Hi Lena, two city brigades and a forestry service want early units of a tethered firefighting hexacopter, to put water into windows and slopes above their 30 m ladders. It hangs on a hose and a power cable from the truck, so it has to lift 75 kg of filled hose and cable, for up to four hours at a stretch, in 10 m/s wind and its own spray. At the nozzle I want at least 250 litres a minute and a throw of 15 m, so it can stay back from the heat. The truck gives up to 25 bar through 38 mm hose with G1 1/2 fittings, and 1,000 V DC, 26 kW at most. If that power dies over a crowd, the drone must get rid of the hose in a controlled way and still have five minutes to land. The crew needs a steady daylight and thermal view, from 20° above level to straight down.

Open, it may span 3.4 m over the blades. Packed by hand, without tools, it must go on a 2 m wide trailer, and four people lift it, so keep it under 65 kg without the hose. A firefighter with hand tools should swap a dead motor in 15 minutes.

We plan 60 a year, and the first ones have to be with users this season. Build cost should stay near 35,000 euros, bought gear included. We're a small precision metalworking shop with two fitters on assembly, and no die or mould for any one piece may cost more than 3,000 euros.

---

**What 75 kg on the hose means**

A metre of 38 mm hose holds 1.13 kg of water. With hose and cable it comes to about 1.6 kg, so 75 kg is some 45 m of height. That clears a 30 m ladder, but not a tower.

I budget 50 kg for the empty aircraft, and size the lift for 60 kg so that growth doesn't ground it. Hover then asks (60 + 75) x 9.81 / 6 = 221 N per rotor. A 914 mm propeller gives 215 N at 3,800 rpm and 8.6 N m. A motor rated at 12 N m gives 300 N, and 360 N at its peak of 14.4 N m. On a 2,130 mm wheelbase neighbouring rotors are 1,065 mm apart, which leaves 151 mm between tips, about 140 mm at the closest once the pods are canted, and a span of 3,044 mm.

**A jet that tries to turn the aircraft**

A 16 mm nozzle at 3.1 bar passes 300 litres a minute at 25 m/s. The recoil is 5 kg/s x 25 m/s = 125 N, and 137 N at the 3.4 bar limit.

Reducer, valve and fittings in one straight line under the middle would take the room of battery and camera. I fold the line into a U. Seen from the front, water enters on the left through a pressure reducer, crosses behind the battery, and leaves on the right through the valve. The nozzle is then 175 mm off centre, and the jet twists the aircraft with 137 x 0.175 = 24 N m.

With upright rotors, yaw comes from drag torque alone, 0.04 N m per newton. Holding 24 N m would shift 100 N on every rotor and push the busiest past 300 N. Each motor pod is therefore rolled 4° about its arm, so that thrust helps its own drag torque. A newton moved between the two hands of rotor gives 0.228 N m, so each rotor shifts only 35 N. The busiest stays under 270 N, including the hook's offset.

**Water at 25 bar**

The loop is welded from 48.3 x 1.6 mm pipe in 6061. At full supply pressure its hoop stress is 36 MPa, which the straight pipe bears even if the reducer fails: beside a weld, 6061 yields at about 105 MPa. The valve comes last, so that sensors on both sides of the reducer read before it opens. Reducer and valve each end in a union nut and drop out below.

**Arms that fold and don't rattle**

A bare hinge with a latch leaves play exactly where 360 N x 715 mm = 257 N m bends the arm. I use a hinge with a 10 mm pin and a thick sleeve that screws over it like a union nut. The 62 mm sleeve sees about 30 MPa across its holes and up to three times that at their edges, where 6061-T6 yields at 276 MPa. A three-start thread with 12 mm lead frees the hinge in four and a half turns by hand, and a sprung pin is the second catch. Screwed back, the sleeve's rim enters a groove and locks the folded arm.

The tubes are bought carbon, 45 x 41 mm. At the end of the knuckle the moment is 360 x 0.614 = 221 N m, or 79 MPa. Aluminium of the same size would add 1.1 kg over six arms.

The roots lie between two 7075 plates 60 mm apart, 4.76 mm below and 3.04 mm above. Thrust reaches them as a push and a pull of about 5 kN instead of bending one plate.

**Hanging the hose, and letting it go**

If the hose hung on its fitting, every jerk would reach the welded loop. Its sling hangs instead in an electric release hook under the battery bay, and the hose reaches the inlet in a slack loop. The load runs from a beam through two posts, the payload deck and two 16 mm carbon rails to the lower plate. Clamp and hanger sit 18 mm apart on the rail, centre to centre, so bending there stays near 25 MPa. The hook is 55 mm behind the centre, behind the camera, which shifts 11 N on each of four rotors.

When the hook opens at full height, the hose's weight pulls its coupling and the power plug apart. The plug's pilot contact opens first, so the ground station cuts the 1,000 V. Opened at height, though, the hook would drop up to 75 kg on the crowd. When the power dies, the controller first sinks to clear ground by the truck, 45 m in the battery's half minute or 1.5 m/s, and opens the hook just above it, with the water shut off at the truck and the nozzle's valve held open until the pressure is gone, so that the parted hose doesn't whip. Down there most of the hose lies on the ground and no longer pulls, so an actuator has to part coupling and plug.

**Power, and a dead cable**

A 9 kg converter makes 58 V and up to 480 A. Two copper stars between the plates feed the arms. A 22 Ah, 14-cell battery floats on the same bus. After half a minute with the hose at 500 A it has 17.8 Ah left, and the empty aircraft draws about 130 A. That is eight minutes on paper; I count on seven.

The fans draw 48 litres a second through three meshes in the roof, about 19 K of warming for 1,060 W. The electronics sit apart under a gasketed lid, since that air carries spray and soot.

**A steady eye**

The camera ball hangs below the nose on rubber dampers, about 90 mm off the ground. Pan, roll and tilt each get the same direct drive of 0.42 N m, so there is one set of turned parts to make and stock. Brass weights balance the ball. About 0.03 kg m² brought to 90°/s in 0.2 s asks 0.24 N m on the pan axis.

**Landing on one skid**

At 3 g on one side each leg takes 60 x 3 x 9.81 / 2 = 883 N. At the socket's mouth that bends the 32 x 28 mm carbon leg with 103 N m, or 78 MPa. Rubber caps on the skids touch the ground.

**Sixty a year, without big tools**

- Plates, walls and meshes are laser-cut. Roots, sockets and motor parts are turned and milled.
- The canopy, the red housings round the water loop and the radar bracket are sintered in PA12. Moulds for covers this large would break the tooling limit. Printing also lets ribs and screw columns grow where they're needed.
- Pan arm and roll yoke curve round the ball, so they're investment-cast in A356 and machined only where they mate or carry cables.
- Blades, tubes, bearings, converter, battery, valve, reducer, hook and cameras are bought.

**Building and mending it**

The lower plate comes first, with legs and arm roots. Knuckles, tubes and motor pods follow, then busbars and nose. Water loop and battery bay are built on the payload deck and go up as one unit. Walls and upper plate close the frame; converter, electronics, canopy and gimbal come after. Each arm's leads run inside the tube past the hinge pin, in plastic liners, and a coil in them gives slack. A motor pod comes off with three screws and one plug. Propellers go on once the motors' directions are checked, and the battery is plugged in last.

**Check against the brief**

- Lift 75 kg: met for short flights. Six rotors give 1,800 N at rated torque, against 1,324 N. With the jet on, the busiest carries under 270 N of its 300 N.
- Four hours: missed with a full hose. Hover asks about 9 N m, and I expect an air-cooled 85 x 32 mm stator to hold only 6 to 7 N m for long. It needs a larger motor.
- Height: above the ladders, but limited to about 45 m.
- Wind of 10 m/s and work in spray: to be tested. The roof's meshes are bonded all round to a 3 mm rim.
- Flow: met, 300 litres a minute. The 250 asked need only 2.2 bar at the nozzle, which leaves 0.9 bar for losses in the loop. Throw of 15 m: to be tested; a level jet would fall 1.8 m on the way.
- G1 1/2 and 38 mm hose: met. 25 bar: to be tested; the pipe bears it at 36 MPa, but the mitred, welded corners and the swaged hose ends must prove themselves under pressure.
- 26 kW: missed on paper with the jet on. I estimate 24.4 kW on the bus, 1.1 kW of converter loss and 0.3 kW in the cable, which is tight. Holding the jet's recoil and yaw adds about 0.4 kW to that hover and takes it past the limit, so it needs larger blades or a shorter hose.
- Hose release: missed as drawn. Five minutes: to be tested, seven estimated. Below about 25 m the hose weighs less than the 400 N at which its coupling parts, and just above the ground, where the hook opens, neither its weight nor a fall can part it. An actuator must unlock it together with the hook, for a little more mass.
- Camera: two views, 30° up to 110° down against 20° and 90°, met. Steadiness: to be tested.
- Span: met, 3.04 m of the 3.4 m allowed.
- Trailer, 2 m wide: met, about 1.8 x 1.55 m over the motors with the blades swung back along the arms. Without tools: to be tested; a sleeve that was screwed home hard may need a spanner, and has holes for one. That would miss the brief, and the sleeve would need a better grip for bare hands.
- Mass under 65 kg: to be weighed. The budget is 50 kg, but a tally of parts comes nearer 58 kg, before the larger motors and the coupling's actuator.
- Motor swap in 15 minutes: to be tested.
- Cost and tooling limit: not costed. Printed covers, a shared gimbal drive, laser-cut plates and bought units serve them. Before release I need prices for the bought units and for the castings' dies.
- First units this season, then sixty a year with two fitters: not shown. Delivery times and the hours for one assembly have to be worked out.

**What comes next**

The model that follows has neither the larger motor nor the coupling's actuator, and no unit goes to a brigade before all three steps are done:

1. Pick the larger motor, run it for four hours at 11 N m, which the busiest one carries while the jet is on, and redo the 26 kW sum with its mass and the jet on, to settle on larger blades or a shorter hose.
2. Find the pull that frees the coupling's sleeve and the plug, fit an actuator for it, and part both under a few metres of filled hose.
3. Cut the power in flight over empty ground, and time the descent.

design.py (build123d, millimetres) builds the pieces and their assembly, and ends with product, the parts list, where each made piece names the folder of its shop programs. Its other words: bodies: what moves as one, the first standing still; joins: how the copies of a body hold; joints: a tree, each at 0 in the pose drawn; stops: copies that meet at the end of a range; cables: drawn only; order: each copy with the way it comes from, and how far; show: about six seconds of the product at work; carries: the load of its use; yearly: how many are made in a year; spec: the ratings, loads, sizes and flows of such a product; drives: what moves each axis; tools: tool points with their payload; balances: it walks, flies, swims or balances; tolerances: datums, sizes and fits that matter, by piece. Part 1 of 6:

FILE: design.py
"""Tethered firefighting hexacopter, 2,130 mm wheelbase: six folding arms, a DN40 water loop and a three-axis camera ball."""

import functools
import math

from build123d import *


# ---------------------------------------------------------------- Stock and threads
MESH_T, SHEET, PLATE, THICK = 0.76, 1.52, 3.04, 4.76  # gauges of sheet
BEND_R = 1.6
EDGE_BREAK, MESH_BREAK = 0.3, 0.2  # chamfers that are routed on large plates and on meshes; small cut pieces are tumbled
SKIN, THIN_SKIN = 3, 2  # walls of the printed covers
PITCH = {2.5: 0.45, 3: 0.5, 4: 0.7, 5: 0.8, 6: 1, 8: 1.25, 10: 1.5}
CLEAR = {2.5: 2.9, 3: 3.4, 4: 4.5, 5: 5.5, 6: 6.6, 8: 9}
TAP_DEPTH = {2.5: 9.5, 3: 7, 4: 9.5, 5: 13, 6: 15}  # of blind holes
PILOT = 2.3  # for 2.9 tapping screws in PA12
SLIP = 0.02  # play of a bearing seat that takes retaining compound
CLINCH = {3: (4.2, 6.3, 1.5), 4: (5.4, 7.9, 2), 5: (6.4, 8.7, 2), 6: (8.7, 11, 4)}  # shank, body and height of self-clinching nuts
GROMMETS = {"small": (8, 5, SHEET), "cover": (12, 8, SHEET), "plate": (12, 8, PLATE)}  # hole, bore and panel
G_D, G_PITCH = 47.8, 2.309  # G1 1/2 pipe thread, ISO 228
DN40 = 38  # bore of hose and fittings
X, Y, Z = Vector(1, 0, 0), Vector(0, 1, 0), Vector(0, 0, 1)
# In an outline or a turned profile a third number rounds that corner, or chamfers it if it is negative.
# Turned profiles list (diameter, place along the axis).

# ---------------------------------------------------------------- Layout
WHEELBASE = 2130
ARMS = range(6)
ARM_REACH = 715  # fold to rotor axis
ARM_RISE = 2  # dihedral
# Each motor pod is rolled about its arm, to the side on which its thrust adds to its drag torque. A newton moved between the two
# hands of rotor then gives 0.228 N m of yaw, and the rotors hold the jet's 24 N m within their rated torque.
CANT = 4
SPIN = [-1, 1] * 3  # seen from above, the left-hand blades turn clockwise
FRONT_SKEW = 5  # the front pair is rooted at the corners of the nose; its motors stay on the hexagon
HEADINGS = (0, 60, 120, 180, 240 + FRONT_SKEW, 300 - FRONT_SKEW)
PROP_ANGLES = (93, -18, 24, 94, -20, 15)
HINGE_Z, MOTOR_Z = 635, 637
FRAME_Z, FRAME_H = 600, 60  # the room between the centre plates
LOWER_Z = FRAME_Z - THICK  # legs and tether bend the lower plate
TOP_Z = FRAME_Z + FRAME_H + PLATE

# ---------------------------------------------------------------- Arm: x runs outward from the fold
ROOT_BACK, ROOT_FRONT, ROOT_D, ROOT_W = -175, -88, 72, 56
ROOT_SCREWS = [(x, y) for x in (-165, -122) for y in (-12, 12)]
ROOT_FLATS, ROOT_TAP, ANTENNA_X = (FRAME_Z - HINGE_Z, FRAME_Z + FRAME_H - HINGE_Z), 18, -103
WAIST_D, WAIST = 55, (-158, -129)  # between the screws
HINGE_D, PIN_Y, PIN_D, PIN_L = 51.5, 13, 10, 32  # rule joint under the sleeve
EYE_R, RELIEF_R, EYE_BLEND, PIN_WELL, PIN_FIT = 10.5, 15, 5, 14, 0.03
TONGUE, FORK_GAP, BUSH_D, BUSH_FLANGE = 14, 16.2, 12, 17  # at peak thrust a bush bears 9.2 kN, 120 MPa
LEAD_Y, LEAD_D = -10, 20  # the motor's leads pass beside the pin
LINER_BORE, LINER_L, LINER_GAP = 16, 21, 3  # a plastic liner with rounded mouths, in root and knuckle, keeps them off the metal
LINER_PROFILE = [(LINER_BORE, 0, 1.3), (LEAD_D - 0.3, 0, -0.4), (LEAD_D - 0.3, LINER_L, -0.4), (LINER_BORE, LINER_L, 1.3)]
FOLD = 90
LOCK_D, LOCK_PITCH, LOCK_STARTS, LOCK_X, LOCK_TRAVEL = 54, 4, 3, 17, 54  # four and a half turns outward free the hinge; at 4 degrees the thread still locks itself
LOCK_LEAD = LOCK_STARTS * LOCK_PITCH
LOCK_DEPTH, LOCK_TIP, LOCK_ANGLE, LOCK_PLAY = 1.2, 1.75, 30, 0.2  # a stub trapezoidal thread, with this play on the diameter and along the axis
LOCK_ROOT = LOCK_D - 2 * LOCK_DEPTH
LOCK_BORE, LOCK_FLOOR = LOCK_ROOT + LOCK_PLAY, LOCK_D + LOCK_PLAY
SLEEVE_D, SLEEVE_BACK, SLEEVE_END, SLEEVE_THREAD, LAND_D = 62, -40, 32, -20, 54.2
STOW_TRAVEL, STOW_R, STOW_W = 47, 27, 4.763  # screwed back, its rim enters a groove in the root's flank and locks the folded arm
STOW_Y = PIN_Y + SLEEVE_BACK + STOW_TRAVEL
RAMP = (-22.7, -19)  # 20 degrees: it lifts the catch as the sleeve is screwed home
CATCH_X, CATCH_M, CATCH_D, CATCH_LIFT, CATCH_W, CATCH_ROOT = -27, 8, 4, 2.5, 4.5, 49.8  # a sprung pin in the sleeve drops into a groove of the root
CATCH_GROOVE = [(d, CATCH_X + s * CATCH_W / 2) for d, s in ((LAND_D, -1), (CATCH_ROOT, -1), (CATCH_ROOT, 1), (LAND_D, 1))]
TUBE_D, TUBE_BORE, TUBE_X, TUBE_L = 45, 41, 41, 620
KNUCKLE_END, ROOT_BORE, KNUCKLE_BORE, ROOT_WEB, KNUCKLE_WEB = TUBE_X + 60, 45, 37, 21, 18
DOWEL_D, TUBE_DOWEL_D, TUBE_DOWEL_L = 3, 5, 50
TUBE_DOWEL_X = SLEEVE_END + LOCK_TRAVEL + TUBE_DOWEL_D / 2  # a dowel through the knuckle clocks the tube, and stands out below as the sleeve's outer stop
KNUCKLE_ROOM, KNUCKLE_ROOM_X = 44, (20, 35)
ROOT_MOUTH, ROOT_STEP = 50, -112
ROOT_PROFILE = [(ROOT_MOUTH, ROOT_BACK, -0.5), (ROOT_D, ROOT_BACK, -1), (ROOT_D, WAIST[0]), (WAIST_D, WAIST[0]), (WAIST_D, WAIST[1]), (ROOT_D, WAIST[1]), (ROOT_D, ROOT_FRONT, -3),
                (51, ROOT_FRONT), (51, SLEEVE_BACK - 4), (58, SLEEVE_BACK - 4), (58, SLEEVE_BACK), (LAND_D, SLEEVE_BACK), *CATCH_GROOVE, (LAND_D, RAMP[0]), (HINGE_D, RAMP[1]),
                (HINGE_D, EYE_R + 0.5), (0, EYE_R + 0.5), (0, -ROOT_WEB), (ROOT_BORE, -ROOT_WEB), (ROOT_BORE, ROOT_STEP), (ROOT_MOUTH, ROOT_STEP)]
KNUCKLE_PROFILE = [(0, -EYE_R - 0.5), (HINGE_D, -EYE_R - 0.5), (HINGE_D, LOCK_X), (LOCK_D, LOCK_X + 1.25), (LOCK_D, TUBE_X, -1.25), (TUBE_BORE - 0.1, TUBE_X),
                   (TUBE_BORE - 0.1, KNUCKLE_END, -0.8), (KNUCKLE_BORE, KNUCKLE_END, -0.3), (KNUCKLE_BORE, KNUCKLE_ROOM_X[1]), (KNUCKLE_ROOM, KNUCKLE_ROOM_X[1]),
                   (KNUCKLE_ROOM, KNUCKLE_ROOM_X[0]), (KNUCKLE_BORE, KNUCKLE_ROOM_X[0]), (KNUCKLE_BORE, KNUCKLE_WEB), (0, KNUCKLE_WEB)]
SLEEVE_PROFILE = [(LAND_D + 0.1, SLEEVE_BACK, -0.5), (SLEEVE_D, SLEEVE_BACK, -1), (SLEEVE_D, SLEEVE_END, -2), (LOCK_BORE, SLEEVE_END, -1.3), (LOCK_BORE, SLEEVE_THREAD + 1.25),
                  (LAND_D + 0.1, SLEEVE_THREAD)]
SPANNER_HOLES, SPANNER_D, SPANNER_DEPTH = [(2, a) for a in range(30, 360, 60)], 4, 1.8
COLLAR_X, COLLAR_D, COLLAR_W, COLLAR_EAR, COLLAR_SCREW, COLLAR_T, SPLIT = 510, 52, 22, 36, 32, 6.25, 0.25
COLLAR_BOSS = (10, 29)  # width and height of the boss on each side, whose tapped hole takes an accessory
SOCKET_FLOOR, SOCKET_SCREWS, SOCKET_WAY = 13, [(a, b) for a in (-9.2, 9.2) for b in (-9.2, 9.2)], 16
PAD_X, PAD_WALL = TUBE_X + TUBE_L + SOCKET_FLOOR, 10
SOCKET_D, SOCKET_L, SLIT_W, SLIT_L = 54, 62, 3.175, 34  # the socket is slit below and clamps the tube
EAR_W, EAR_L, EAR_DROP, EAR_SEAT, EAR_SCREWS = 20, 22, 35, 25.5, [(-56.5, -30), (-45.5, -30)]
PAD_DOWELS, PAD_DOWEL_L = [(s * 13.5, 0) for s in (-1, 1)], 8  # locate the socket on the motor's base
CLOCK_X, CLOCK_M, CLOCK_WELL = -32, 4, (8, 0.5)  # a screw in one of the socket's two side holes enters the tube: it sets the cant, left or right, and keeps the pod on
ARM_PLUG = (24, 11, 14, 24)  # wide, high, and the lengths of its two halves
POD_LEAD, PLUG_COLLAR_L = 80, 20  # both halves hang on leads: they are mated in the open, then pushed into the tube in a foam collar
COIL_X, COIL_D, COIL_PITCH, COIL_TURNS = 130, 20, 64, 6  # the arm's leads are heat-set to a coil, which gives 154 mm and draws them back
POD_SOCKET_X = -SOCKET_FLOOR - POD_LEAD
ARM_PLUG_X = POD_SOCKET_X - ARM_PLUG[2]
SOCKET_PROFILE = [(SOCKET_WAY, 0, -0.5), (36, 0, -0.5), (36, -9), (SOCKET_D, -9, -2), (SOCKET_D, -22), (52, -22), (52, -25), (SOCKET_D, -25), (SOCKET_D, EAR_L - SOCKET_L),
                  (72, EAR_L - SOCKET_L), (72, -SOCKET_L), (TUBE_D + 0.1, -SOCKET_L, -0.5), (TUBE_D + 0.1, -SOCKET_FLOOR), (SOCKET_WAY, -SOCKET_FLOOR)]

# ---------------------------------------------------------------- Motor: z runs up from its underside
MOTOR_D, BASE_D, BASE_Z, BASE_TOP, ROOM_D, ROOM_TOP = 95, 92, 3, 37, 68, 34
MOTOR_BEARING = (15, 28, 7, 19.2)  # 6902: bore, outside, width, inner ring
UPPER_BEARING_Z, TOWER_D, TOWER_TOP = 65, 44, 73.5
STATOR_D, STATOR_Z, STATOR_H, SLOTS, POLES = 85, 42, 32, 24, 28  # 12 N m at 33 kPa in the air gap
RING_Z, RING_TOP, RING_BORE, RING_LAP = 40.5, 77.5, 91, 3
CAP_UNDER, CAP_RIM, CAP_TOP, HEAD_Z, HEAD_D, WAVE_T = 82, 87, 93, 89, 20, 0.5
BASE_PROFILE = [(ROOM_D, BASE_Z, -0.5), (BASE_D, BASE_Z, -1), (BASE_D, 26), (90, 26), (90, 28), (BASE_D, 28), (BASE_D, BASE_TOP, -1), (48, BASE_TOP), (48, STATOR_Z),
                (TOWER_D - 0.04, STATOR_Z), (TOWER_D - 0.04, TOWER_TOP, -0.5), (25, TOWER_TOP), (25, UPPER_BEARING_Z + MOTOR_BEARING[2]),
                (MOTOR_BEARING[1] + SLIP, UPPER_BEARING_Z + MOTOR_BEARING[2]), (MOTOR_BEARING[1] + SLIP, ROOM_TOP, -0.5), (ROOM_D, ROOM_TOP)]
SCALLOPS, SCALLOP_AT, SCALLOP_R, SCALLOP_TOP = (0, 60, 120, 240, 300), 60, 24, 23
AIR_CIRCLE, AIR_ANGLES, AIR_D = 80, [a + b for a in SCALLOPS for b in (-12, 0, 12)], 7  # the bell draws air from the scallops through the base
BASE_VENTS, BASE_VENT, BASE_VENT_Z = range(-144, 145, 12), (4, 4), 32.5  # angles, diameter and depth
COVER_D, COVER_T, COVER_CIRCLE, COVER_ANGLES = 84, 2, 77, (30, 150, 210, 330)
FIN_D, FIN_H, FIN_GAP, FIN_PITCH, FIN_GAPS = 58, 9, 4.763, 6.2, 8  # the speed controller's heat sink
COVER_PROFILE = [(0, -COVER_T - FIN_H), (FIN_D, -COVER_T - FIN_H, 4), (FIN_D, -COVER_T), (COVER_D, -COVER_T), (COVER_D, 0), (0, 0)]
FIN_YS, COVER_DRAINS = [(n - (FIN_GAPS - 1) / 2) * FIN_PITCH for n in range(FIN_GAPS)], [(0, s * 32) for s in (-1, 1)]
PHASE_CIRCLE, PHASE_ANGLES, PHASE_D = 58, (-16, 0, 16), 6.5
CAP_PROFILE = [(87, RING_TOP - RING_LAP), (RING_BORE - 0.05, RING_TOP - RING_LAP, -0.4), (RING_BORE - 0.05, RING_TOP), (MOTOR_D, RING_TOP), (MOTOR_D, CAP_RIM, -1), (60, CAP_RIM),
               (38, CAP_TOP), (HEAD_D + 0.1, CAP_TOP), (HEAD_D + 0.1, HEAD_Z), (MOTOR_BEARING[0], HEAD_Z, -0.5), (MOTOR_BEARING[0], CAP_UNDER), (87, CAP_UNDER)]
VENTS, VENT, RIM_HOLE, RIM_HOLE_Z = 10, [(25, -4, 3.5), (41.5, -9, 3.5), (41.5, 9, 3.5), (25, 4, 3.5)], (6, 9), 82
JOURNAL, CAP_SEAT = MOTOR_BEARING[0] - SLIP, MOTOR_BEARING[0] + 0.04
SHAFT_PROFILE = [(0, ROOM_TOP), (JOURNAL, ROOM_TOP, -0.5), (JOURNAL, CAP_UNDER - 1), (CAP_SEAT, CAP_UNDER), (CAP_SEAT, HEAD_Z),
                 (HEAD_D - 0.03, HEAD_Z), (HEAD_D - 0.03, CAP_TOP + 3, -0.5), (0, CAP_TOP + 3)]
SHAFT_BORE = (10, 39)  # from its head
OUTER_SPACER = (25, 27.9, ROOM_TOP + MOTOR_BEARING[2], UPPER_BEARING_Z)  # bore, outside, from, to
INNER_SPACER = (15.1, 18.8, UPPER_BEARING_Z + MOTOR_BEARING[2] + WAVE_T, CAP_UNDER)

# ---------------------------------------------------------------- Propeller, 36 inch
PROP_D, PIVOT_X, BLADE_Z, BLADE_T, BLADE_R, BLADE_SWING = 914, 30, 110, 8, 14, 92
HUB_D, HUB_L, HUB_W, HUB_NECK, HUB_SEAT, HUB_TOP, HUB_STOP = 38, 88, 30, 99, 105, 115, 15.6
HUB_SCREWS = [(a, b) for a in (-9.9, 9.9) for b in (-9.9, 9.9)]  # four M4 on a 28 mm circle
HUB_PILOT, HUB_BORE, BLADE_BORE = 3.5, 17, 8.25
# The blade turns on the ground shoulder of an ISO 7379 screw, which lies in reamed holes of both cheeks: 140 MPa in bending and 49 in shear at top speed.
# Hub and plate are screwed together while these holes are reamed, and stay a pair.
PIVOT_D = 8  # shoulder diameter, h8
PIVOT_L = 20  # shoulder length, +0.25 / 0
PIVOT_M = 6  # thread, major diameter
PIVOT_PITCH = 1  # thread pitch
PIVOT_B = 11  # thread length below the shoulder, neck included
PIVOT_NECK = 4.58  # neck diameter between thread and shoulder
PIVOT_NECKW = 2.6  # neck length, without thread
PIVOT_RELIEF = 2  # grinding relief under the head, where the shoulder doesn't guide
PIVOT_HEAD = 13  # head diameter
PIVOT_K = 5.5  # head height
PIVOT_HEX = 4  # hexagon socket, across flats
PIVOT_SOCKET = 3.3  # socket depth
PIVOT_WASHER = 1.6  # the shoulder ends inside the lower cheek, so that the nut sets the friction
BLADE_LAND = 1  # leading and trailing edge
BLADE_CONE = 0.04  # a blade leaves its root at the slope of lift over centrifugal pull, so that its neck isn't bent, and arches back to level
# A rotor lifts 215 N at 3,800 rpm and 8.6 N m, 300 N at the motor's rated 12 N m, and 360 N at 4,900 rpm and its peak of 14.4 N m.
BLADE_ROWS = [(18, 13.5, -13.5, 4.5, 0), (28, 14, -15, 4.5, 3), (44, 17, -21, 4.5, 10), (64, 20, -31, 4.5, 15), (90, 22, -39, 4.5, 17), (125, 22, -40, 4.4, 17), (175, 21, -37, 4.2, 15),
              (230, 19, -33, 4, 13), (290, 16, -28, 3.6, 11.5), (350, 13, -23, 3.1, 10), (395, 9, -20, 2.6, 9),
              (PROP_D / 2 - PIVOT_X, 2, -18, 2, 8.5)]  # x, leading edge, trailing edge, thickness, pitch angle

# ---------------------------------------------------------------- Centre frame
NOSE_W, NOSE_Y, NOSE_BACK, NOSE_Z = 141, -212, -174, 565
FRAME_NOSE = [(139, -210, 2), (139, -171, 2), (149, -171, 2), (164, -204, 5), (219, -178, 5)]
FRAME_TAIL = [(155, 208, 5), (103, 238, 5), (72, 185, 8)]
UPPER_OUTLINE = FRAME_NOSE + [(208, -150, 8), (208, -30, 4), (258, -30, 5), (258, 30, 5), (208, 30, 4), (208, 165, 22), (140, 182, 6)] + FRAME_TAIL
LOWER_OUTLINE = FRAME_NOSE + [(250, -122, 15), (258, -30, 8), (258, 30, 5), (200, 30, 6), (126, 158, 6)] + FRAME_TAIL
SIDE_WALLS, SIDE_WALL_AT, SIDE_WALL_L = (30, 90, 150), 178, 134
SHORT_WALL_X, SHORT_WALL_Y, SHORT_WALL_L = 190, -72, 78
TAB_L, TAB_PLAY = 14, 0.4
FRAME_POSTS = [(s * x, y) for x, y in ((148, 78), (45, 162), (175, -70)) for s in (-1, 1)]
POST_W, POST_X, NOSE_SCREW_Z = 12.7, 68, 645
WALL_POSTS = [(s * POST_X, NOSE_Y + SHEET + POST_W / 2) for s in (-1, 1)]
REAR_ANTENNAS = [(s * 185, 158) for s in (-1, 1)]
RADAR_Z, RADAR, RADAR_SCREW_X, RADAR_BAR = 588, (94, 22, 14), 66, (168, 26, 26)
PILOT_CAMERA_Z, PILOT_SCREW_X = 624, 21
NOSE_HOLES = [(s * x, z, CLEAR[4]) for x, z in ((POST_X, NOSE_SCREW_Z), (PILOT_SCREW_X, NOSE_SCREW_Z), (RADAR_SCREW_X, RADAR_Z)) for s in (-1, 1)] + [(0, RADAR_Z, 8), (0, PILOT_CAMERA_Z, 8)]
BUS_R, BUS_W, BUS_LUG, BUS_FOOT, BUS_LIFTS, BUS_TURNS = 70, 22, 60, 45, (20, 40), (0, 30)  # busbars
CONTACT_ANGLES, CONTACT_D, CONTACT_STUD, CONTACT_SOCKET = (60, 180, 300), 8, 7, (18, 12)  # three pins a pole enter the converter's sockets as it is set down
HUB_TAP, HUB_ANGLE, HUB_SKEW, FEED_HEADINGS = 26, 240, -45, (75, 120)  # the hub board draws from one ray; the battery's lug is at the centre
LUG, FEED_LUG = (5.3, 11, 1.5, 8, 20), (6.4, 16, 3, 13, 30)  # hole, palm, its thickness, barrel, reach
CHANGEOVER_Y, CHANGEOVER = 122, (96, 46, 30)
CHANGEOVER_SCREWS = [(s * 55, CHANGEOVER_Y) for s in (-1, 1)]
SLOT, SLOT_R, LOWER_SLOT, UPPER_SLOT, STUD_WINDOW = (112, 22), 8, (0, 80), (0, 134), ((0, -22), 220, 166)  # cable ways
LOWER_WINDOWS = [((0, -122), 96, 90), *[((s * x, y), w, h) for x, y, w, h in ((108, 4, 76, 96), (104, -86, 80, 52)) for s in (-1, 1)]]
TETHER_AT, GLAND_M, TETHER_WINDOW = (-100, -146), 16, ((-92, -152), 52, 36)  # the tether's cable comes up through a gland to the converter's front
EARTH, DECK_EARTH = (-72, -128), (-94, -146)  # earth screws of frame and payload, on bared seats

# ---------------------------------------------------------------- Converter and avionics
# Four fans draw 48 litres of air a second from the canopy through the converter's fin tunnel, and blow it through two ducts out of the side windows: 19 K for its 1,060 W.
CONVERTER, CONVERTER_Y = (280, 248, 76), -5
FAN_X, FAN_Z, FAN_BLOCK, FAN_D, FAN_PITCH = CONVERTER[0] / 2 + 20, 48, (108, 44), 38, 44
DUCT_IN, DUCT_OUT, DUCT_WALL, DUCT_FLANGE, DUCT_GAP, DUCT_SCREWS = (84, 40), (80, 44), 1.5, 3, 0.5, [(s * 49, 0) for s in (-1, 1)]
CONVERTER_FEET = [(s * 150, y) for y in (-100, 45) for s in (-1, 1)]
CONVERTER_FRONT = CONVERTER_Y - CONVERTER[1] / 2
CONVERTER_INLET, CONVERTER_EARTH = (TETHER_AT[0], CONVERTER_FRONT, 40), (EARTH[0], CONVERTER_FRONT, 24)
# The avionics lie in a sealed box. Its floor, the deck, stands on insulating posts in the converter's intake air, and carries their 22 W away.
DECK_SCREWS, DECK_LIFT, DECK_RIM = [(s * 92, y) for y in (-92, 92) for s in (-1, 1)], 10, 10.5
DECK_Z = TOP_Z + CONVERTER[2] + DECK_LIFT
LID_PLAN, LID_H, LID_WALL, LID_BEVEL, LID_FLANGE = [(102, -104, 14), (102, 113, 14), (82, 133, 14)], 39, 1.5, 11, (9, 2.5)
LID_FEET, LID_GASKET = 2, (3.5, 3)  # the feet let the screws squeeze the foam by a third
LID_SCREWS = [(s * x, y) for x, y in ((107.5, -75), (107.5, 10), (107.5, 95), (42, -109.5), (42, 138.5)) for s in (-1, 1)]
BREATHER_AT, BREATHER_D = (0, -80), 5  # a membrane lets the barometer breathe
ENTRY_Y, ENTRY, ENTRY_PITCH = 123, (130, 10), 6.5  # all leads leave through one split seal
ENTRY_WAYS = {"front antenna 1": 3, "rear antenna 1": 3, "arm 3": 4, "arm 4": 4, "arm 5": 4, "power": 4, "minus": 5, "pilot camera": 4, "radar": 4, "sensors": 4, "valve": 4, "hook": 4, "plus": 5,
              "gimbal": 6, "arm 6": 4, "arm 1": 4, "arm 2": 4, "rear antenna 2": 3, "front antenna 2": 3}
ENTRY_XS = {name: (n - (len(ENTRY_WAYS) - 1) / 2) * ENTRY_PITCH for n, name in enumerate(ENTRY_WAYS)}
HUB_BOARD, HUB_BOARD_Y, BOARD_T, BOARD_LIFT = (150, 90), 58, 1.6, 8
HUB_BOARD_HOLES = [(a * 70, b * 40) for a in (-1, 1) for b in (-1, 1)]
HUB_SOCKETS = {**{f"arm {n}": (x, 39) for n, x in zip(range(1, 7), (46, 59, -59, -46, -33, 33))}, "power": (-21, 39), "gimbal": (0, 38), "hook": (21, 39),
               "pilot camera": (-38, 27), "radar": (-22, 27), "sensors": (-6, 27), "valve": (10, 27), "supply": (68, 24),
               "radio": (-54, -40), "controller": (-24, -40), "throttles": (0, -40), "payload": (24, -40), "receiver": (52, -40)}
CONTROLLER_AT, RADIO_AT, RECEIVER_AT = (0, -22), (-52, -74), (50, -74)

# ---------------------------------------------------------------- Canopy: z runs up from the upper plate
CANOPY_H, ROOF_H, LIP_H, LIP_Y, BROW_Y, CANOPY_W, SEAM_Y = 89, 46, 21, -218, -190, 208, -105
CANOPY_PLAN = [(NOSE_W, LIP_Y), (NOSE_W, -165), (CANOPY_W, SEAM_Y), (CANOPY_W, 75), (100, 183)]
CANOPY_ROOM = [(139, -216), (139, -164), (206, -104), (206, 74), (99, 181)]
LEDGE_OPENING = [(125, -137), (158, -81), (158, 73), (86, 145)]
ROOF_BASE = [(140, -163), (184, -88), (184, 84), (100, 168)]
ROOF_TOP = [(128, -113), (128, 75), (80, 123)]
RADOME_D, RADOME_Y = 104, 66
NOSE_COLUMNS = [(s * 132, -178) for s in (-1, 1)]
SHELL_COLUMNS = [(s * 199, y) for y in (-92, 62) for s in (-1, 1)]
ROOF_SCREWS = [(s * x, y) for x, y in ((145, -122), (130, 113), (55, 151)) for s in (-1, 1)]
PANEL, PANEL_SCREWS = (270, 64), [(s * x, y) for x, y in ((126, 24), (76, 24), (108, -22), (45, -22)) for s in (-1, 1)]
FRONT_MESH, SIDE_MESH = [(120, -23, 2), (114, 25, 2)], [(72, -19, 2), (76, 28, 2)]
MESH_HOLE, MESH_PITCH, MESH_RIM, MESH_REBATE, REBATE = 5, 7, 4, 1, 1.5
DRIP_RIB, BROW_SEAM = (3, 1.5), (0.8, 0.6)  # width and height of the rib over the front mesh; width and depth of the seams down the lip
WINDOW_Y, WINDOW_Z, WINDOW = -22, 54, (82, 46)
GUARD, GUARD_Z, GUARD_SCREWS = (122, 76), 46, [(a * 55, b * 32) for a in (-1, 1) for b in (-1, 1)]
STOP_Z = 45

# ---------------------------------------------------------------- Landing gear
SKID_X, SKID_Z, SKID_D, SKID_L, SKID_Y = 360, 22, 30, 738, -37
LEG_D, LEG_TOP_X, LEG_Y, LEG_TOP_HALF, LEG_FOOT_HALF = 32, 222, -76, 24, 111
LEG_RUN = Vector(SKID_X - LEG_TOP_X, LEG_FOOT_HALF - LEG_TOP_HALF, LOWER_Z - SKID_Z)
LEG_SLANT, TEE_SLANT = math.degrees(math.acos(LEG_RUN.Z / LEG_RUN.length)), math.degrees(math.asin(LEG_RUN.Y / LEG_RUN.length))
LEG_SEAT, TEE_SEAT, LEG_L = 24, 21, 550
LEG_CIRCLE, LEG_ANGLES, LEG_CORE = 26, (0, 120, 240), 12  # the socket is bored through between its screws
LEG_SOCKET_PROFILE = [(LEG_CORE, 7), (44, 7), (44, -48, -1), (40, -48), (40, -90, -1), (LEG_D + 0.1, -90, -0.5), (LEG_D + 0.1, -LEG_SEAT), (LEG_CORE, -LEG_SEAT)]
TEE_D, TEE_BORE = 40, SKID_D + 0.1
TEE_PROFILE = [(0, -TEE_D / 2), (TEE_D, -TEE_D / 2, 19), (TEE_D, 53), (TEE_D - 2, 53), (TEE_D - 2, 55), (TEE_D, 55), (TEE_D, 62, -1), (LEG_D + 0.1, 62, -0.5), (LEG_D + 0.1, TEE_SEAT), (0, TEE_SEAT)]
CAP_L, CAP_END, CAP_BORE = 55, 6, 29
SKID_CAP_PROFILE = [(0, CAP_END), (2 * SKID_Z, CAP_END, 3), (2 * SKID_Z, CAP_END - CAP_L, 2), (CAP_BORE, CAP_END - CAP_L), (CAP_BORE, 0), (0, 0)]
BRACE_Z, BRACE_H, BRACE_T, BRACE_SPLIT, BRACE_SCREWS = 445, 44, 19.5, 0.6, [(14, 10), (-14, -10)]
BRACE_ROOM, BRACE_BOSS = 48, 13

# ---------------------------------------------------------------- Payload rails and battery bay
RAIL_D, RAIL_L, RAIL_YS, RAIL_POST = 16, 270, (-190, 100), 35
# Each end of a rail hangs from the frame in a hanger; the payload deck is clamped on the rail beside it.
CAP_X, RAIL_HANGER_X, CLAMP_X, CLAMP_PITCH = 117, 103, 121, 26
CLAMP_CAP, RAIL_HANGER, RAIL_TAP, CLAMP = (56, 44), (12.7, 38, 26), 14.5, (22, 40, 14)
RAIL_HOLES, CLAMP_HOLES = ([(u, s * CLAMP_PITCH / 2) for s in (-1, 1)] for u in (0, 4))
PINCH, PINCH_WELL, CLAMP_WELL = (-6.5, CLAMP_PITCH / 2), 7.5, 9
CLAMP_CAP_Z = LOWER_Z - RAIL_POST - PLATE
RAIL_Z = CLAMP_CAP_Z - CLAMP[2]
PAYLOAD_Z = RAIL_Z - CLAMP[2] - THICK
CAPS, RAIL_HANGERS, CLAMPS = ([Pos(s * x, y) * Rot(0, 0, 90 - 90 * s) for y in RAIL_YS for s in (-1, 1)] for x in (CAP_X, RAIL_HANGER_X, CLAMP_X))
RAIL_SCREWS, DECK_BOLTS = ([(s * (x + u), y + v) for y in RAIL_YS for s in (-1, 1) for u, v in ways] for x, ways in ((RAIL_HANGER_X, RAIL_HOLES), (CLAMP_X, CLAMP_HOLES)))
PAYLOAD_OUTLINE = [(142, -212, 8), (150, -188, 6), (203, -188, 8), (203, 70, 8), (135, 122, 8)]
PAYLOAD_WINDOWS = [((0, -41), 144, 264), ((-143, -58), 84, 176), ((143, -58), 84, 176)]
BAY_W, BAY_Z, BAY_FRONT, BAY_BACK, BAY_TOP, BAY_POST = 158, 421, -189, 66, 520, (22.225, 12.7)
HOOK_Y = 55  # the rear posts carry the hook's beam
BAY_POSTS = [(s * 92, y) for y in (BAY_FRONT + BAY_POST[1] / 2, HOOK_Y) for s in (-1, 1)]
CASE_SIDE_WINDOWS = [((-78, 472), 84, 62), ((12, 472), 76, 62)]  # behind the red modules
BAY_WINDOWS, POST_HOLES, POST_HOLE_D = [((0, -140), 130, 90), ((0, -30), 130, 70)], (466, 486), 15
DOOR_SCREW, LATCH_SCREWS, DOOR_W, DOOR_T, LATCH_T = (0, 445), [(s * 5.5, 508) for s in (-1, 1)], 206, 8, 16  # screws: beside the middle of a post, and height
BATTERY, BATTERY_POLES, BATTERY_GRIP = (150, 248, 90), [(s * 32, 65) for s in (-1, 1)], (96, 56, 26)
BATTERY_SCREWS, BATTERY_DATA = [(s * 55, y) for y in (-80, HOOK_Y) for s in (-1, 1)], (56, 30)
# In flight the hose hangs by its sling from a release hook under the middle of the aircraft, and reaches the inlet in a slack loop
BEAM_L, BEAM_Z, BEAM_WELL = 206, BAY_Z - PLATE - BAY_POST[1], 11
HOOK, HOOK_FLANGE, HOOK_SCREWS = (60, 24, 44), (88, 4), [(s * 38, 0) for s in (-1, 1)]
HOOK_SLOT, HOOK_BOLT, HOOK_DROP, HOOK_TRAVEL = (10, 24), (8, 22), 34, 16
SHIELD_Y, SHIELD_FLANGE, SHIELD_SCREWS = 12, (2, 76, 26), [(16, 28), (62, 28)]
SHIELD_OUTLINE = [(76, 396, 4), (100, 380, 6), (150, 380, 6), (150, 243, 28), (92, 243, 12), (36, 290, 25), (2, 290, 6)]

# ---------------------------------------------------------------- Water modules
HOUSING_X, HOUSING_W, HOUSING_R, HOUSING_FRONT, HOUSING_BACK, HOUSING_Z = 166, 120, 12, -190, 150, 385
WATER_OFF, WATER_Z, CROSS_Y = 9, 440, 112
INLET_X, NOZZLE_X = WATER_OFF - HOUSING_X, WATER_OFF + HOUSING_X
PIPE_D, PIPE_WALL = 48.3, 1.6  # 1 1/2 inch pipe: 36 MPa at 25 bar
HANGER_W, HANGER_T, HANGER_YS, HANGER_BORE, HANGER_SCREW, COVER_SCREW = 56, 12.7, (-177.5, 58), 48.7, 18, 12  # the bore takes the pipe at its upper limit; it is bedded in epoxy
HANGER_WAY, HANGER_FLOAT, WASHER_T = (0, 43, 20), 9, 3  # wide holes under thick washers let the nozzle's side take up 1.5 of the welded loop's error
HANGER_TOP = HOUSING_Z + HOUSING_W - THIN_SKIN
HANGERS = [(x, y) for x in (INLET_X, NOZZLE_X) for y in HANGER_YS]
HANGER_SCREWS = [(x + s * HANGER_SCREW, y) for x, y in HANGERS for s in (-1, 1)]
SPACER_PROFILE = [(CLEAR[6], 0), (14, 0, -0.4), (14, THIN_SKIN), (18, THIN_SKIN), (18, PAYLOAD_Z - HANGER_TOP, -0.5), (CLEAR[6], PAYLOAD_Z - HANGER_TOP)]
PORT_Y = HANGER_YS[0] + HANGER_T / 2  # the face on which reducer and valve bear
VALVE_L, PORT_DEPTH, GASKET_T, GASKET_FREE, VALVE_BALL = 110, 20, 2.4, 3, 60
STUB = PORT_DEPTH - GASKET_T
UNION_NECK, UNION_FACE = 42, 70  # valve and reducer each end in a union nut, so that they are sealed upright and drop out below
UNION_END = UNION_FACE + PORT_DEPTH
NIPPLE_L, SPIGOT_D = 20, 44.8
# Behind the inlet a sealed reducer holds the jet to 3.1 bar, 3.4 at most, from any supply up to 25 bar. The valve comes last, at the nozzle, so that a sensor on each side
# of the reducer reads while it is shut: over 3.6 bar behind the reducer it isn't opened.
REDUCER_MORE, REDUCER_THROAT, SENSOR_XS, SENSOR_SEAT, SEAL_T = 20, 24, (-45, 29), 31, 1.5
NIPPLE_PROFILE = [(DN40, -STUB), (G_D, -STUB, -1.5), (G_D, -4), (44.4, -4), (44.4, 0), (56, 0), (56, 5), (50, 8), (50, NIPPLE_L, -0.5), (SPIGOT_D, NIPPLE_L), (SPIGOT_D, NIPPLE_L + 6, -0.5), (DN40, NIPPLE_L + 6)]
VALVE_Y = PORT_Y + VALVE_L / 2
REDUCER_Y, REDUCER_FACE = VALVE_Y + REDUCER_MORE, -VALVE_L / 2 - REDUCER_MORE
RETURN_Y, BARREL_Y = (y + UNION_END + NIPPLE_L for y in (REDUCER_Y, VALVE_Y))
BOSS_D = 54  # inlet and nozzle bear on the hanger with this shoulder
SHANK = [(DN40, -HANGER_T - STUB), (G_D, -HANGER_T - STUB, -1.5), (G_D, -HANGER_T + 2), (44.4, -HANGER_T + 2), (44.4, -HANGER_T + 6), (G_D, -HANGER_T + 6), (G_D, 0), (BOSS_D, 0)]
BARB_L, BARB_BORE, INLET_L, INLET_FLATS, INLET_COLLAR = 42, 33, 96, 60, (46, 60)
# The hose ends are swaged. Hose and stem slide easily into the ferrule as it is turned; the press then closes it, its lip behind the stem's collar, and squeezes the wall from 2.5 to 1.9.
BARB_D, BARB_GRIP, STEM_L, STEM_NECK, STEM_COLLAR, STEM_COLLAR_L = DN40 + 0.6, 36, 12, 43, 46, 5
SWAGED_BORE, FERRULE_SLIP = 42.4, 0.3  # as turned, the lip clears the collar by this
STEM = [(STEM_NECK, -STEM_L), (STEM_NECK, -STEM_COLLAR_L), (STEM_COLLAR, -STEM_COLLAR_L), (STEM_COLLAR, 0, -0.5)]
BARBS = [(BARB_D, 0), *[p for z in (9, 19, 29) for p in ((BARB_D, z), (36.8, z), (36.8, z + 3), (BARB_D, z + 3))], (BARB_D, BARB_GRIP), (BARB_BORE + 2.5, BARB_L), (BARB_BORE, BARB_L)]
INLET_PROFILE = SHANK + [(BOSS_D, 7), (68, 7), (68, 30, -2), (56, 30), (56, INLET_COLLAR[0]), (64, INLET_COLLAR[0]), (64, INLET_COLLAR[1], -1.5), (54, INLET_COLLAR[1]), (54, INLET_L - STEM_L, -1),
                         *[(d, INLET_L + z, *corner) for d, z, *corner in STEM + BARBS], (BARB_BORE, INLET_L - 16), (DN40, INLET_L - 26)]
JET_D, NOZZLE_L, NOZZLE_FLATS, NOZZLE_STEP = 16, 48, 46, 12  # at 3.1 bar: 300 litres a minute at 25 m/s, and 125 N of recoil
NOZZLE_PROFILE = SHANK + [(BOSS_D, NOZZLE_STEP), (50, NOZZLE_STEP), (50, 22), (34, 34), (34, NOZZLE_L, -2), (24, NOZZLE_L), (JET_D, NOZZLE_L - 4), (JET_D, 30), (DN40, -10)]
EYE_DROP, EYE_D, RANGER_DROP, SHROUD_SCREWS = 63, 70, 37, [(s * 13, -34) for s in (-1, 1)]
LOOP_W, LOOP_H, LOOP_D, LOOPS = 40, 46, 5, [(-188, -152), (188, -62)]
HOUSING_COVER, DRAINS, TETHER_EYE_AT, TETHER_EYE_D, TETHER_EYE_DROP = (96, 330), (-110, 0, 110), (-130, -95), 58, 42

# ---------------------------------------------------------------- Tether: lead, coupling and the first metres of hose
COUPLING_TOP, COUPLING_WAY = Vector(-236, -480, 364), Vector(-15, -17, -17).normalized()
HOSE_OD, SLEEVED_D, FERRULE_L, TAIL_HEX, HEX_AF, TAIL_LAND = 43, 49, 44, (15.5, 36), 55, 50
TAIL_AT, COUPLER_L = 62, 92
# Nothing on the aircraft's side swivels: dogs key the coupling and flats the cable's bracket, so that hose and cable turn as one. Swivel and slip ring are in the ground reel
TAIL_FLATS, DOG = 46.4, (6, 26.5, 59)  # the dog's width, reach and tip
TAIL_PROFILE = [*[(d, -z, *corner) for d, z, *corner in (STEM + BARBS)[::-1]], (TAIL_LAND, STEM_L), (TAIL_LAND, TAIL_HEX[0]), (62, TAIL_HEX[0], -2), (62, TAIL_HEX[1], -2), (44.4, TAIL_HEX[1]),
                (44.4, TAIL_HEX[1] + 4), (G_D, TAIL_HEX[1] + 4), (G_D, TAIL_HEX[1] + STUB, -1.5), (DN40, TAIL_HEX[1] + STUB), (DN40, TAIL_HEX[0] + 4), (BARB_BORE, STEM_L)]
FERRULE_BORE = [(SWAGED_BORE, BARB_GRIP), *[p for z in (25, 15, 4) for p in ((SWAGED_BORE, z + 3), (HOSE_OD + 1, z + 3), (HOSE_OD + 1, z), (SWAGED_BORE, z))], (SWAGED_BORE, 0.5),
                (STEM_COLLAR + 0.4, 0.5), (STEM_COLLAR + 0.4, -STEM_COLLAR_L - 0.2), (STEM_NECK, -STEM_COLLAR_L - 0.2), (STEM_NECK, -STEM_L)]  # from the hose's end
FERRULE_PROFILE = [(51, -STEM_L, -0.5), *[p for z in (10, 21, 32) for p in ((51, z), (48, z), (48, z + 3), (51, z + 3))], (51, FERRULE_L, -0.3), (48.5, FERRULE_L, 1), *FERRULE_BORE]  # with a bell mouth
FACETS, FACETS_AF, FACETS_Z = 12, 58.5, 43  # the lead ferrule's grip
LEAD_GRIP = [(60, 38), (60, 40), (57, 40), (57, FACETS_Z), (60, FACETS_Z), (60, TAIL_AT, -1.5), (50, TAIL_AT), (46, 38)]  # it stays outside the press's jaws
LEAD_FERRULE_PROFILE = [(56, -STEM_L, -1), (56, 38), *LEAD_GRIP, *FERRULE_BORE]
TETHER_M, TETHER_OFF, TETHER_SIDE = 20, 50, Vector(-27, 31, -7)  # the cable's socket rides behind the coupling, and its plug pulls out when the coupling parts
HOSE_POINTS = [(-535, -745, 100), (-680, -785, 52), (-800, -778, 27), (-925, -738, 24.5), (-1061, -643, 24.5), (-1191, -457, 24.5), (-1255, -246, 24.5), (-1300, 7, 24.5),
               (-1403, 220, 24.5), (-1597, 400, 24.5), (-1860, 446, 24.5), (-2200, 300, 24.5)]
HOSE_CUTS = {"hose": (0, 2262), "guard": (1, 165), "chafe sleeve": (1200, 2120), "joiner": (2235, 2290), "run": (2263, 2625)}  # mm along it
HOSE_CLAMP_AT = 235
JOINER_BANDS = [(4, 5), (35, 4), (47, 13)]  # middle and width
CUFF_L, CUFF_T, BUCKLES, BUCKLE = 220, 1.5, (70, 125), (7, 14, 22)  # the chafe sleeve's near end is doubled and buckled
BREAKOUT_STEPS = [(0, 0.05, 20), (0.05, 0.3, 26), (0.3, 1, 30)]  # from and to along the cable's sleeve, and its diameter
# The power cable, three cores of 4 mm2 and a pilot wire in a sheath of their own, is bonded along the far side of the hose, and steps out round clamp and joiner
TETHER_D, TETHER_RISE, TETHER_STEP, GRIP_LOBE = 10, -35, 5, 8
TETHER_BESIDE = (HOSE_OD + TETHER_D) / 2
SLING_D, SLING_RISE, SLING_END = 6, -10, 330  # the chafe sleeve is a laced grip round both; on the ground its aramid sling lies parked behind the hose

# ---------------------------------------------------------------- Gimbal: its arms are measured from the ball's centre
BALL_AT, BALL_R, BALL_W, FACE_Y = Vector(0, -165, 200), 98, 76, -80
BEZEL, FACE, FACE_T = (136, 148, 44), (122, 136, 38), 6
WINDOWS = {"zoom": (21, 28, 64), "wide": (-25, -35, 52), "thermal": (31, -36, 44)}  # x, z, diameter
RANGE_WINDOW, GLASS_T, GLASS_SEAT, GLASS_LAP = (-30, 29, 24, 44), 2, 4, 3
FACE_WELL, LENS_RING = (6.5, 3), (4, 0.8)  # the ring is so much wider than its window, and so deep
FACE_SCREWS = [(-12, 62), (4, -62), (-55, -6), (55, -8)]
CARRIER_POSTS, CARRIER_L, VIDEO_L = [(-38, -2), (40, -9)], 70, 35
WEIGHT_D, WEIGHT_T, WEIGHT_R, WEIGHT_ANGLE = 48, 23, 68, 34  # it balances the cameras about the tilt axis and, with the hub cap, the tilt drive about the roll axis
WEIGHT_PROFILE = [(0, 0), (WEIGHT_D, 0, -1), (WEIGHT_D, WEIGHT_T, -1), (0, WEIGHT_T)]
PAN_AT, ROLL_AT, TILT_AT = 116, 114, 64  # the drives' output faces
DAMPERS = [(s * 93, BALL_AT.Y + t * 42) for s in (-1, 1) for t in (-1, 1)]
DAMPER_H = 15
DAMPER_Z = BAY_Z - PLATE - DAMPER_H - PLATE
PAN_TOP, PAN_W, PAN_STEP = DAMPER_Z - BALL_AT.Z, 88, 156
GIMBAL_WAY = (-20, -12)  # where the supply enters
PAN_SCREWS = [(a * 37, b * 37) for a in (-1, 1) for b in (-1, 1)]
GIMBAL_BOARD, GIMBAL_BOARD_Z, GIMBAL_BOARD_HOLES = (76, 60), 181, [(a * 33, b * 25) for a in (-1, 1) for b in (-1, 1)]
GIMBAL_SOCKETS = {"pan": (-20, 23), "roll": (0, 23), "tilt": (20, 23), "supply": (-17.5, -25), "gyro": (2, -25)}
# One drive serves all three axes
DRIVE_D, DRIVE_COLLAR, DRIVE_BACK, DRIVE_L, CUP_D, CUP_Z = 60, 26, 39, 53, 66, 28
FRONT_BEARING, REAR_BEARING = (30, 42, 7, 34), (15, 24, 5, 17.9)

FLANGE_D, FLANGE_T, FLANGE_WAY, FLANGE_CIRCLE, FLANGE_ANGLES = 46, 4, 14, 38, (45, 135, 225, 315)
DRIVE_CIRCLE, DRIVE_ANGLES, DRIVE_WAY, DRIVE_WAY_D, DRIVE_STATOR_Z, DRIVE_NUT_Z, ENCODER_Z = 55, (60, 180, 300), 16, 5, 18.5, 44, 51.4
FRONT_SEAT, FRONT_JOURNAL, REAR_SEAT, REAR_JOURNAL = (d for bore, outside, *_ in (FRONT_BEARING, REAR_BEARING) for d in (outside + SLIP, bore - SLIP))
DRIVE_HOUSING_PROFILE = [(FRONT_SEAT, 5, -0.4), (64, 5, -1), (64, DRIVE_COLLAR, -0.5), (DRIVE_D, DRIVE_COLLAR), (DRIVE_D, DRIVE_BACK, -0.3), (50.05, DRIVE_BACK, -0.3),
                         (50.05, DRIVE_STATOR_Z), (47.5, DRIVE_STATOR_Z), (47.5, 13.5), (39, 13.5), (39, 12), (FRONT_SEAT, 12)]
DRIVE_SHAFT_PROFILE = [(8, 0, -0.5), (FLANGE_D, 0, -0.5), (FLANGE_D, FLANGE_T), (33, FLANGE_T), (33, 5), (FRONT_JOURNAL, 5), (FRONT_JOURNAL, 12), (29, 12), (29, 16.5), (25.97, 16.5), (25.97, 34.5, -0.4),
                       (17.5, 34.5), (17.5, DRIVE_BACK), (REAR_JOURNAL, DRIVE_BACK), (REAR_JOURNAL, DRIVE_NUT_Z - 0.2), (12.6, DRIVE_NUT_Z - 0.2), (12.6, 45.4), (14, 45.4), (14, 49, -0.6), (8, 49)]
DRIVE_CAP_PROFILE = [(21, 37.5), (50, 37.5, -0.3), (50, DRIVE_BACK), (DRIVE_D, DRIVE_BACK), (DRIVE_D, DRIVE_L, -0.5), (42, DRIVE_L), (42, ENCODER_Z), (38, ENCODER_Z),
                     (38, DRIVE_NUT_Z), (REAR_SEAT, DRIVE_NUT_Z, -0.3), (REAR_SEAT, DRIVE_BACK), (21, DRIVE_BACK)]
PAN_ARM_PATH, PAN_ARM_W, PAN_ARM_HS = [(4, 10, 109), (30, 74, 104), (58, 150, 77)], 24, (11, 18, 14)
PAN_LINK, PAN_LINK_YS = [(0, CUP_D / 2), (46, 84, 5), (70, 84, 5), (70, 72, 20), (27, 14), (0, 14)], (146, 157)
PAN_GROOVE, PAN_GROOVE_Z, LOOP_SOCKET = 6.35, 109, Vector(PAN_ARM_PATH[1])  # the trunk of leads lies in a groove under the arm, as far as the two cable loops
PAN_RIB, PAN_STOP = (42, 4, PAN_AT + 3), (15, PAN_AT - 1)  # reach, width and top of a rib on the arm, half width and foot of a block under the housing: they meet at 154 degrees
YOKE_X, YOKE_T, YOKE_H, CUP_FIELD = 116, 8, 34, (42, 0.5)
YOKE_DIMPLE = (YOKE_X, 32, 28)
LOOP_CABLE, LOOP_SLEEVE, TRUNK_TOP = 12, [(-110, 24, 124), (-132, 25, 68)], PAN_AT + DRIVE_L + SKIN + 3
HUB_CAP_D, HUB_CAP_END, HUB_CAP_FLOOR, HUB_CAP_RIM, HUB_CAP_SEAT, HUB_CAP_LEAD, LOOP_WAY = 50, -110, 6, 3, 46, -95, 14
HUB_CAP_SCREWS = [(30 * math.sin(math.radians(a)), 30 * math.cos(math.radians(a))) for a in (60, 180, 300)]
HUB_CAP_PROFILE = [(0, HUB_CAP_END), (HUB_CAP_D, HUB_CAP_END, 4), (HUB_CAP_D, -BALL_W - HUB_CAP_RIM), (68, -BALL_W - HUB_CAP_RIM, -0.5), (68, -BALL_W), (HUB_CAP_SEAT - 0.4, -BALL_W),
                   (HUB_CAP_SEAT - 0.4, SKIN - BALL_W, -0.5), (20, SKIN - BALL_W, -0.5), (20, HUB_CAP_END + HUB_CAP_FLOOR), (0, HUB_CAP_END + HUB_CAP_FLOOR)]


# ================================================================ Features
def outline(points, plane=Plane.XY):
    """A closed outline with its corners rounded or chamfered."""
    with BuildSketch() as sketch:
        with BuildLine():
            Polyline(*[p[:2] for p in points], close=True)
        make_face()
        for u, v, size in (p for p in points if len(p) > 2):
            corner = sketch.vertices().sort_by_distance((u, v, 0))[0]
            fillet(corner, size) if size > 0 else chamfer(corner, -size)
    return plane * sketch.sketch


def both_sides(half):
    """An outline that is symmetric about x = 0, from its right half."""
    return half + [(-p[0], *p[1:]) for p in reversed(half)]


def half_section(profile, axis=Axis.Z):
    return outline([(p[0] / 2, *p[1:]) for p in profile], Plane.XZ if axis == Axis.Z else Plane((0, 0, 0), Y, -Z))


def tube_profile(bore, outside, start, end):
    return [(bore, start), (outside, start), (outside, end), (bore, end)]


def on_circle(d, angles):
    return [(d / 2 * math.cos(math.radians(a)), d / 2 * math.sin(math.radians(a))) for a in angles]


def at_z(points, z):
    return [(x, y, z) for x, y in points]


def rods(points, along, d, length, mode=Mode.ADD):
    with Locations(*[Plane(p, z_dir=along) for p in points]):
        Cylinder(d / 2, length, align=(Align.CENTER, Align.CENTER, Align.MIN), mode=mode)


def holes(points, along, d, depth):
    rods(points, along, d, depth, Mode.SUBTRACT)


def blind_taps(points, along, m, depth):
    """Tapped holes, drilled three pitches deeper than their thread."""
    holes(points, along, m, depth)
    holes(points, along, m - PITCH[m], depth + 3 * PITCH[m])


def block(x, y, z, r=0, axis=Axis.Z, mode=Mode.ADD):
    """A box between pairs of limits, its edges along one axis rounded."""
    box = Solid.make_box(*(abs(b - a) for a, b in (x, y, z)), Plane((min(x), min(y), min(z))))
    add(box.fillet(r, box.edges().filter_by(axis)) if r else box, mode=mode)


def about(size, middle=0):
    return middle - size / 2, middle + size / 2


def round_holes(points, d):
    """Holes in a sketch."""
    with Locations(*points):
        Circle(d / 2, mode=Mode.SUBTRACT)


def windows(ways, r):
    """Rounded openings in a sketch."""
    for middle, w, h in ways:
        with Locations(middle):
            RectangleRounded(w, h, r, mode=Mode.SUBTRACT)


def turned(profile, axis=Axis.Z):
    with BuildPart() as piece:
        revolve(half_section(profile, axis), axis)
    return piece.part


# ================================================================ Where things lie
def point(place, *xyz):
    return (place * Pos(*xyz)).position


def way(place, along):
    return point(place, *along) - place.position


def seat(at, out):
    """The place of a screw or nut that bears at a point, with its head toward out."""
    return Plane(at, z_dir=out).location


def seats(points, out, place=Location()):
    return [place * seat(p, out) for p in points]


def upright_at(k):
    return Pos(*on_circle(WHEELBASE, [60 * k])[0], MOTOR_Z) * Rot(0, 0, HEADINGS[k])


def level_at(k):
    return upright_at(k) * Pos(-ARM_REACH, 0, HINGE_Z - MOTOR_Z)


def arm_at(k):
    return level_at(k) * Rot(0, -ARM_RISE, 0)


def pod_at(k):
    """The socket's face, rolled by the cant."""
    return arm_at(k) * Pos(PAD_X, 0, 0) * Rot(SPIN[k] * CANT, 0, 0)


def motor_at(k):
    return pod_at(k) * PAD.inverse()


def clock_at(hand):
    """On a socket, the side hole that lies level when it is canted for this hand of rotor; z points out of it."""
    return Rot(-hand * CANT, 0, 0) * seat((CLOCK_X, hand * (SOCKET_D / 2 - CLOCK_WELL[1]), 0), Y * hand)


def rotor_at(k):
    return motor_at(k) * Rot(0, 0, PROP_ANGLES[k] - HEADINGS[k])


def blade_at(k, side):
    return rotor_at(k) * Rot(0, 0, 180 * side) * Pos(PIVOT_X, 0, BLADE_Z)


def leg_at(side, end, foot=False):
    """z runs up the leg, from its crossing with the lower plate or with the skid."""
    up = Vector(-side * LEG_RUN.X, -end * LEG_RUN.Y, LEG_RUN.Z).normalized()
    lean = -end * Y if foot else Z
    at = (side * SKID_X, LEG_Y + end * LEG_FOOT_HALF, SKID_Z) if foot else (side * LEG_TOP_X, LEG_Y + end * LEG_TOP_HALF, LOWER_Z)
    return Plane(at, lean - up * lean.dot(up), up).location


def brace_at(side):
    """z points outward from the plane of one side's legs."""
    return Plane((side * (LEG_TOP_X + LEG_RUN.X * BRACE_DROP), LEG_Y, BRACE_Z), side * Y, (side * LEG_RUN.Z, 0, LEG_RUN.X)).location


def slope(low, high, across):
    """A facet's plane, from the middles of its lower and upper edge: x runs across it and y up it."""
    low, high = Vector(low), Vector(high)
    return Plane((low + high) / 2, across, across.cross(high - low))


def along_coupling(s, flip=False):
    return Plane(COUPLING_TOP + COUPLING_WAY * s, z_dir=-COUPLING_WAY if flip else COUPLING_WAY).location


SIDES = (-1, 1)
LEGS = [(side, end) for side in SIDES for end in SIDES]
BRACE_DROP = (LOWER_Z - BRACE_Z) / LEG_RUN.Z
LEVEL = Rot(0, ARM_RISE, 0)  # level, as the arm sees it
PAD = upright_at(0).inverse() * arm_at(0) * Pos(PAD_X, 0, 0)  # the socket's face, as the motor sees it
ROOT_PLAN = [tuple(point(level_at(k), x, y, 0))[:2] for k in ARMS for x, y in ROOT_SCREWS]
FRONT_ANTENNAS = [tuple(point(level_at(k), ANTENNA_X, 0, 0))[:2] for k in (4, 5)]
LEG_PLAN = [tuple(point(leg_at(*leg) * Rot(0, LEG_SLANT, 0), x, y, 0))[:2] for leg in LEGS for x, y in on_circle(LEG_CIRCLE, LEG_ANGLES)]
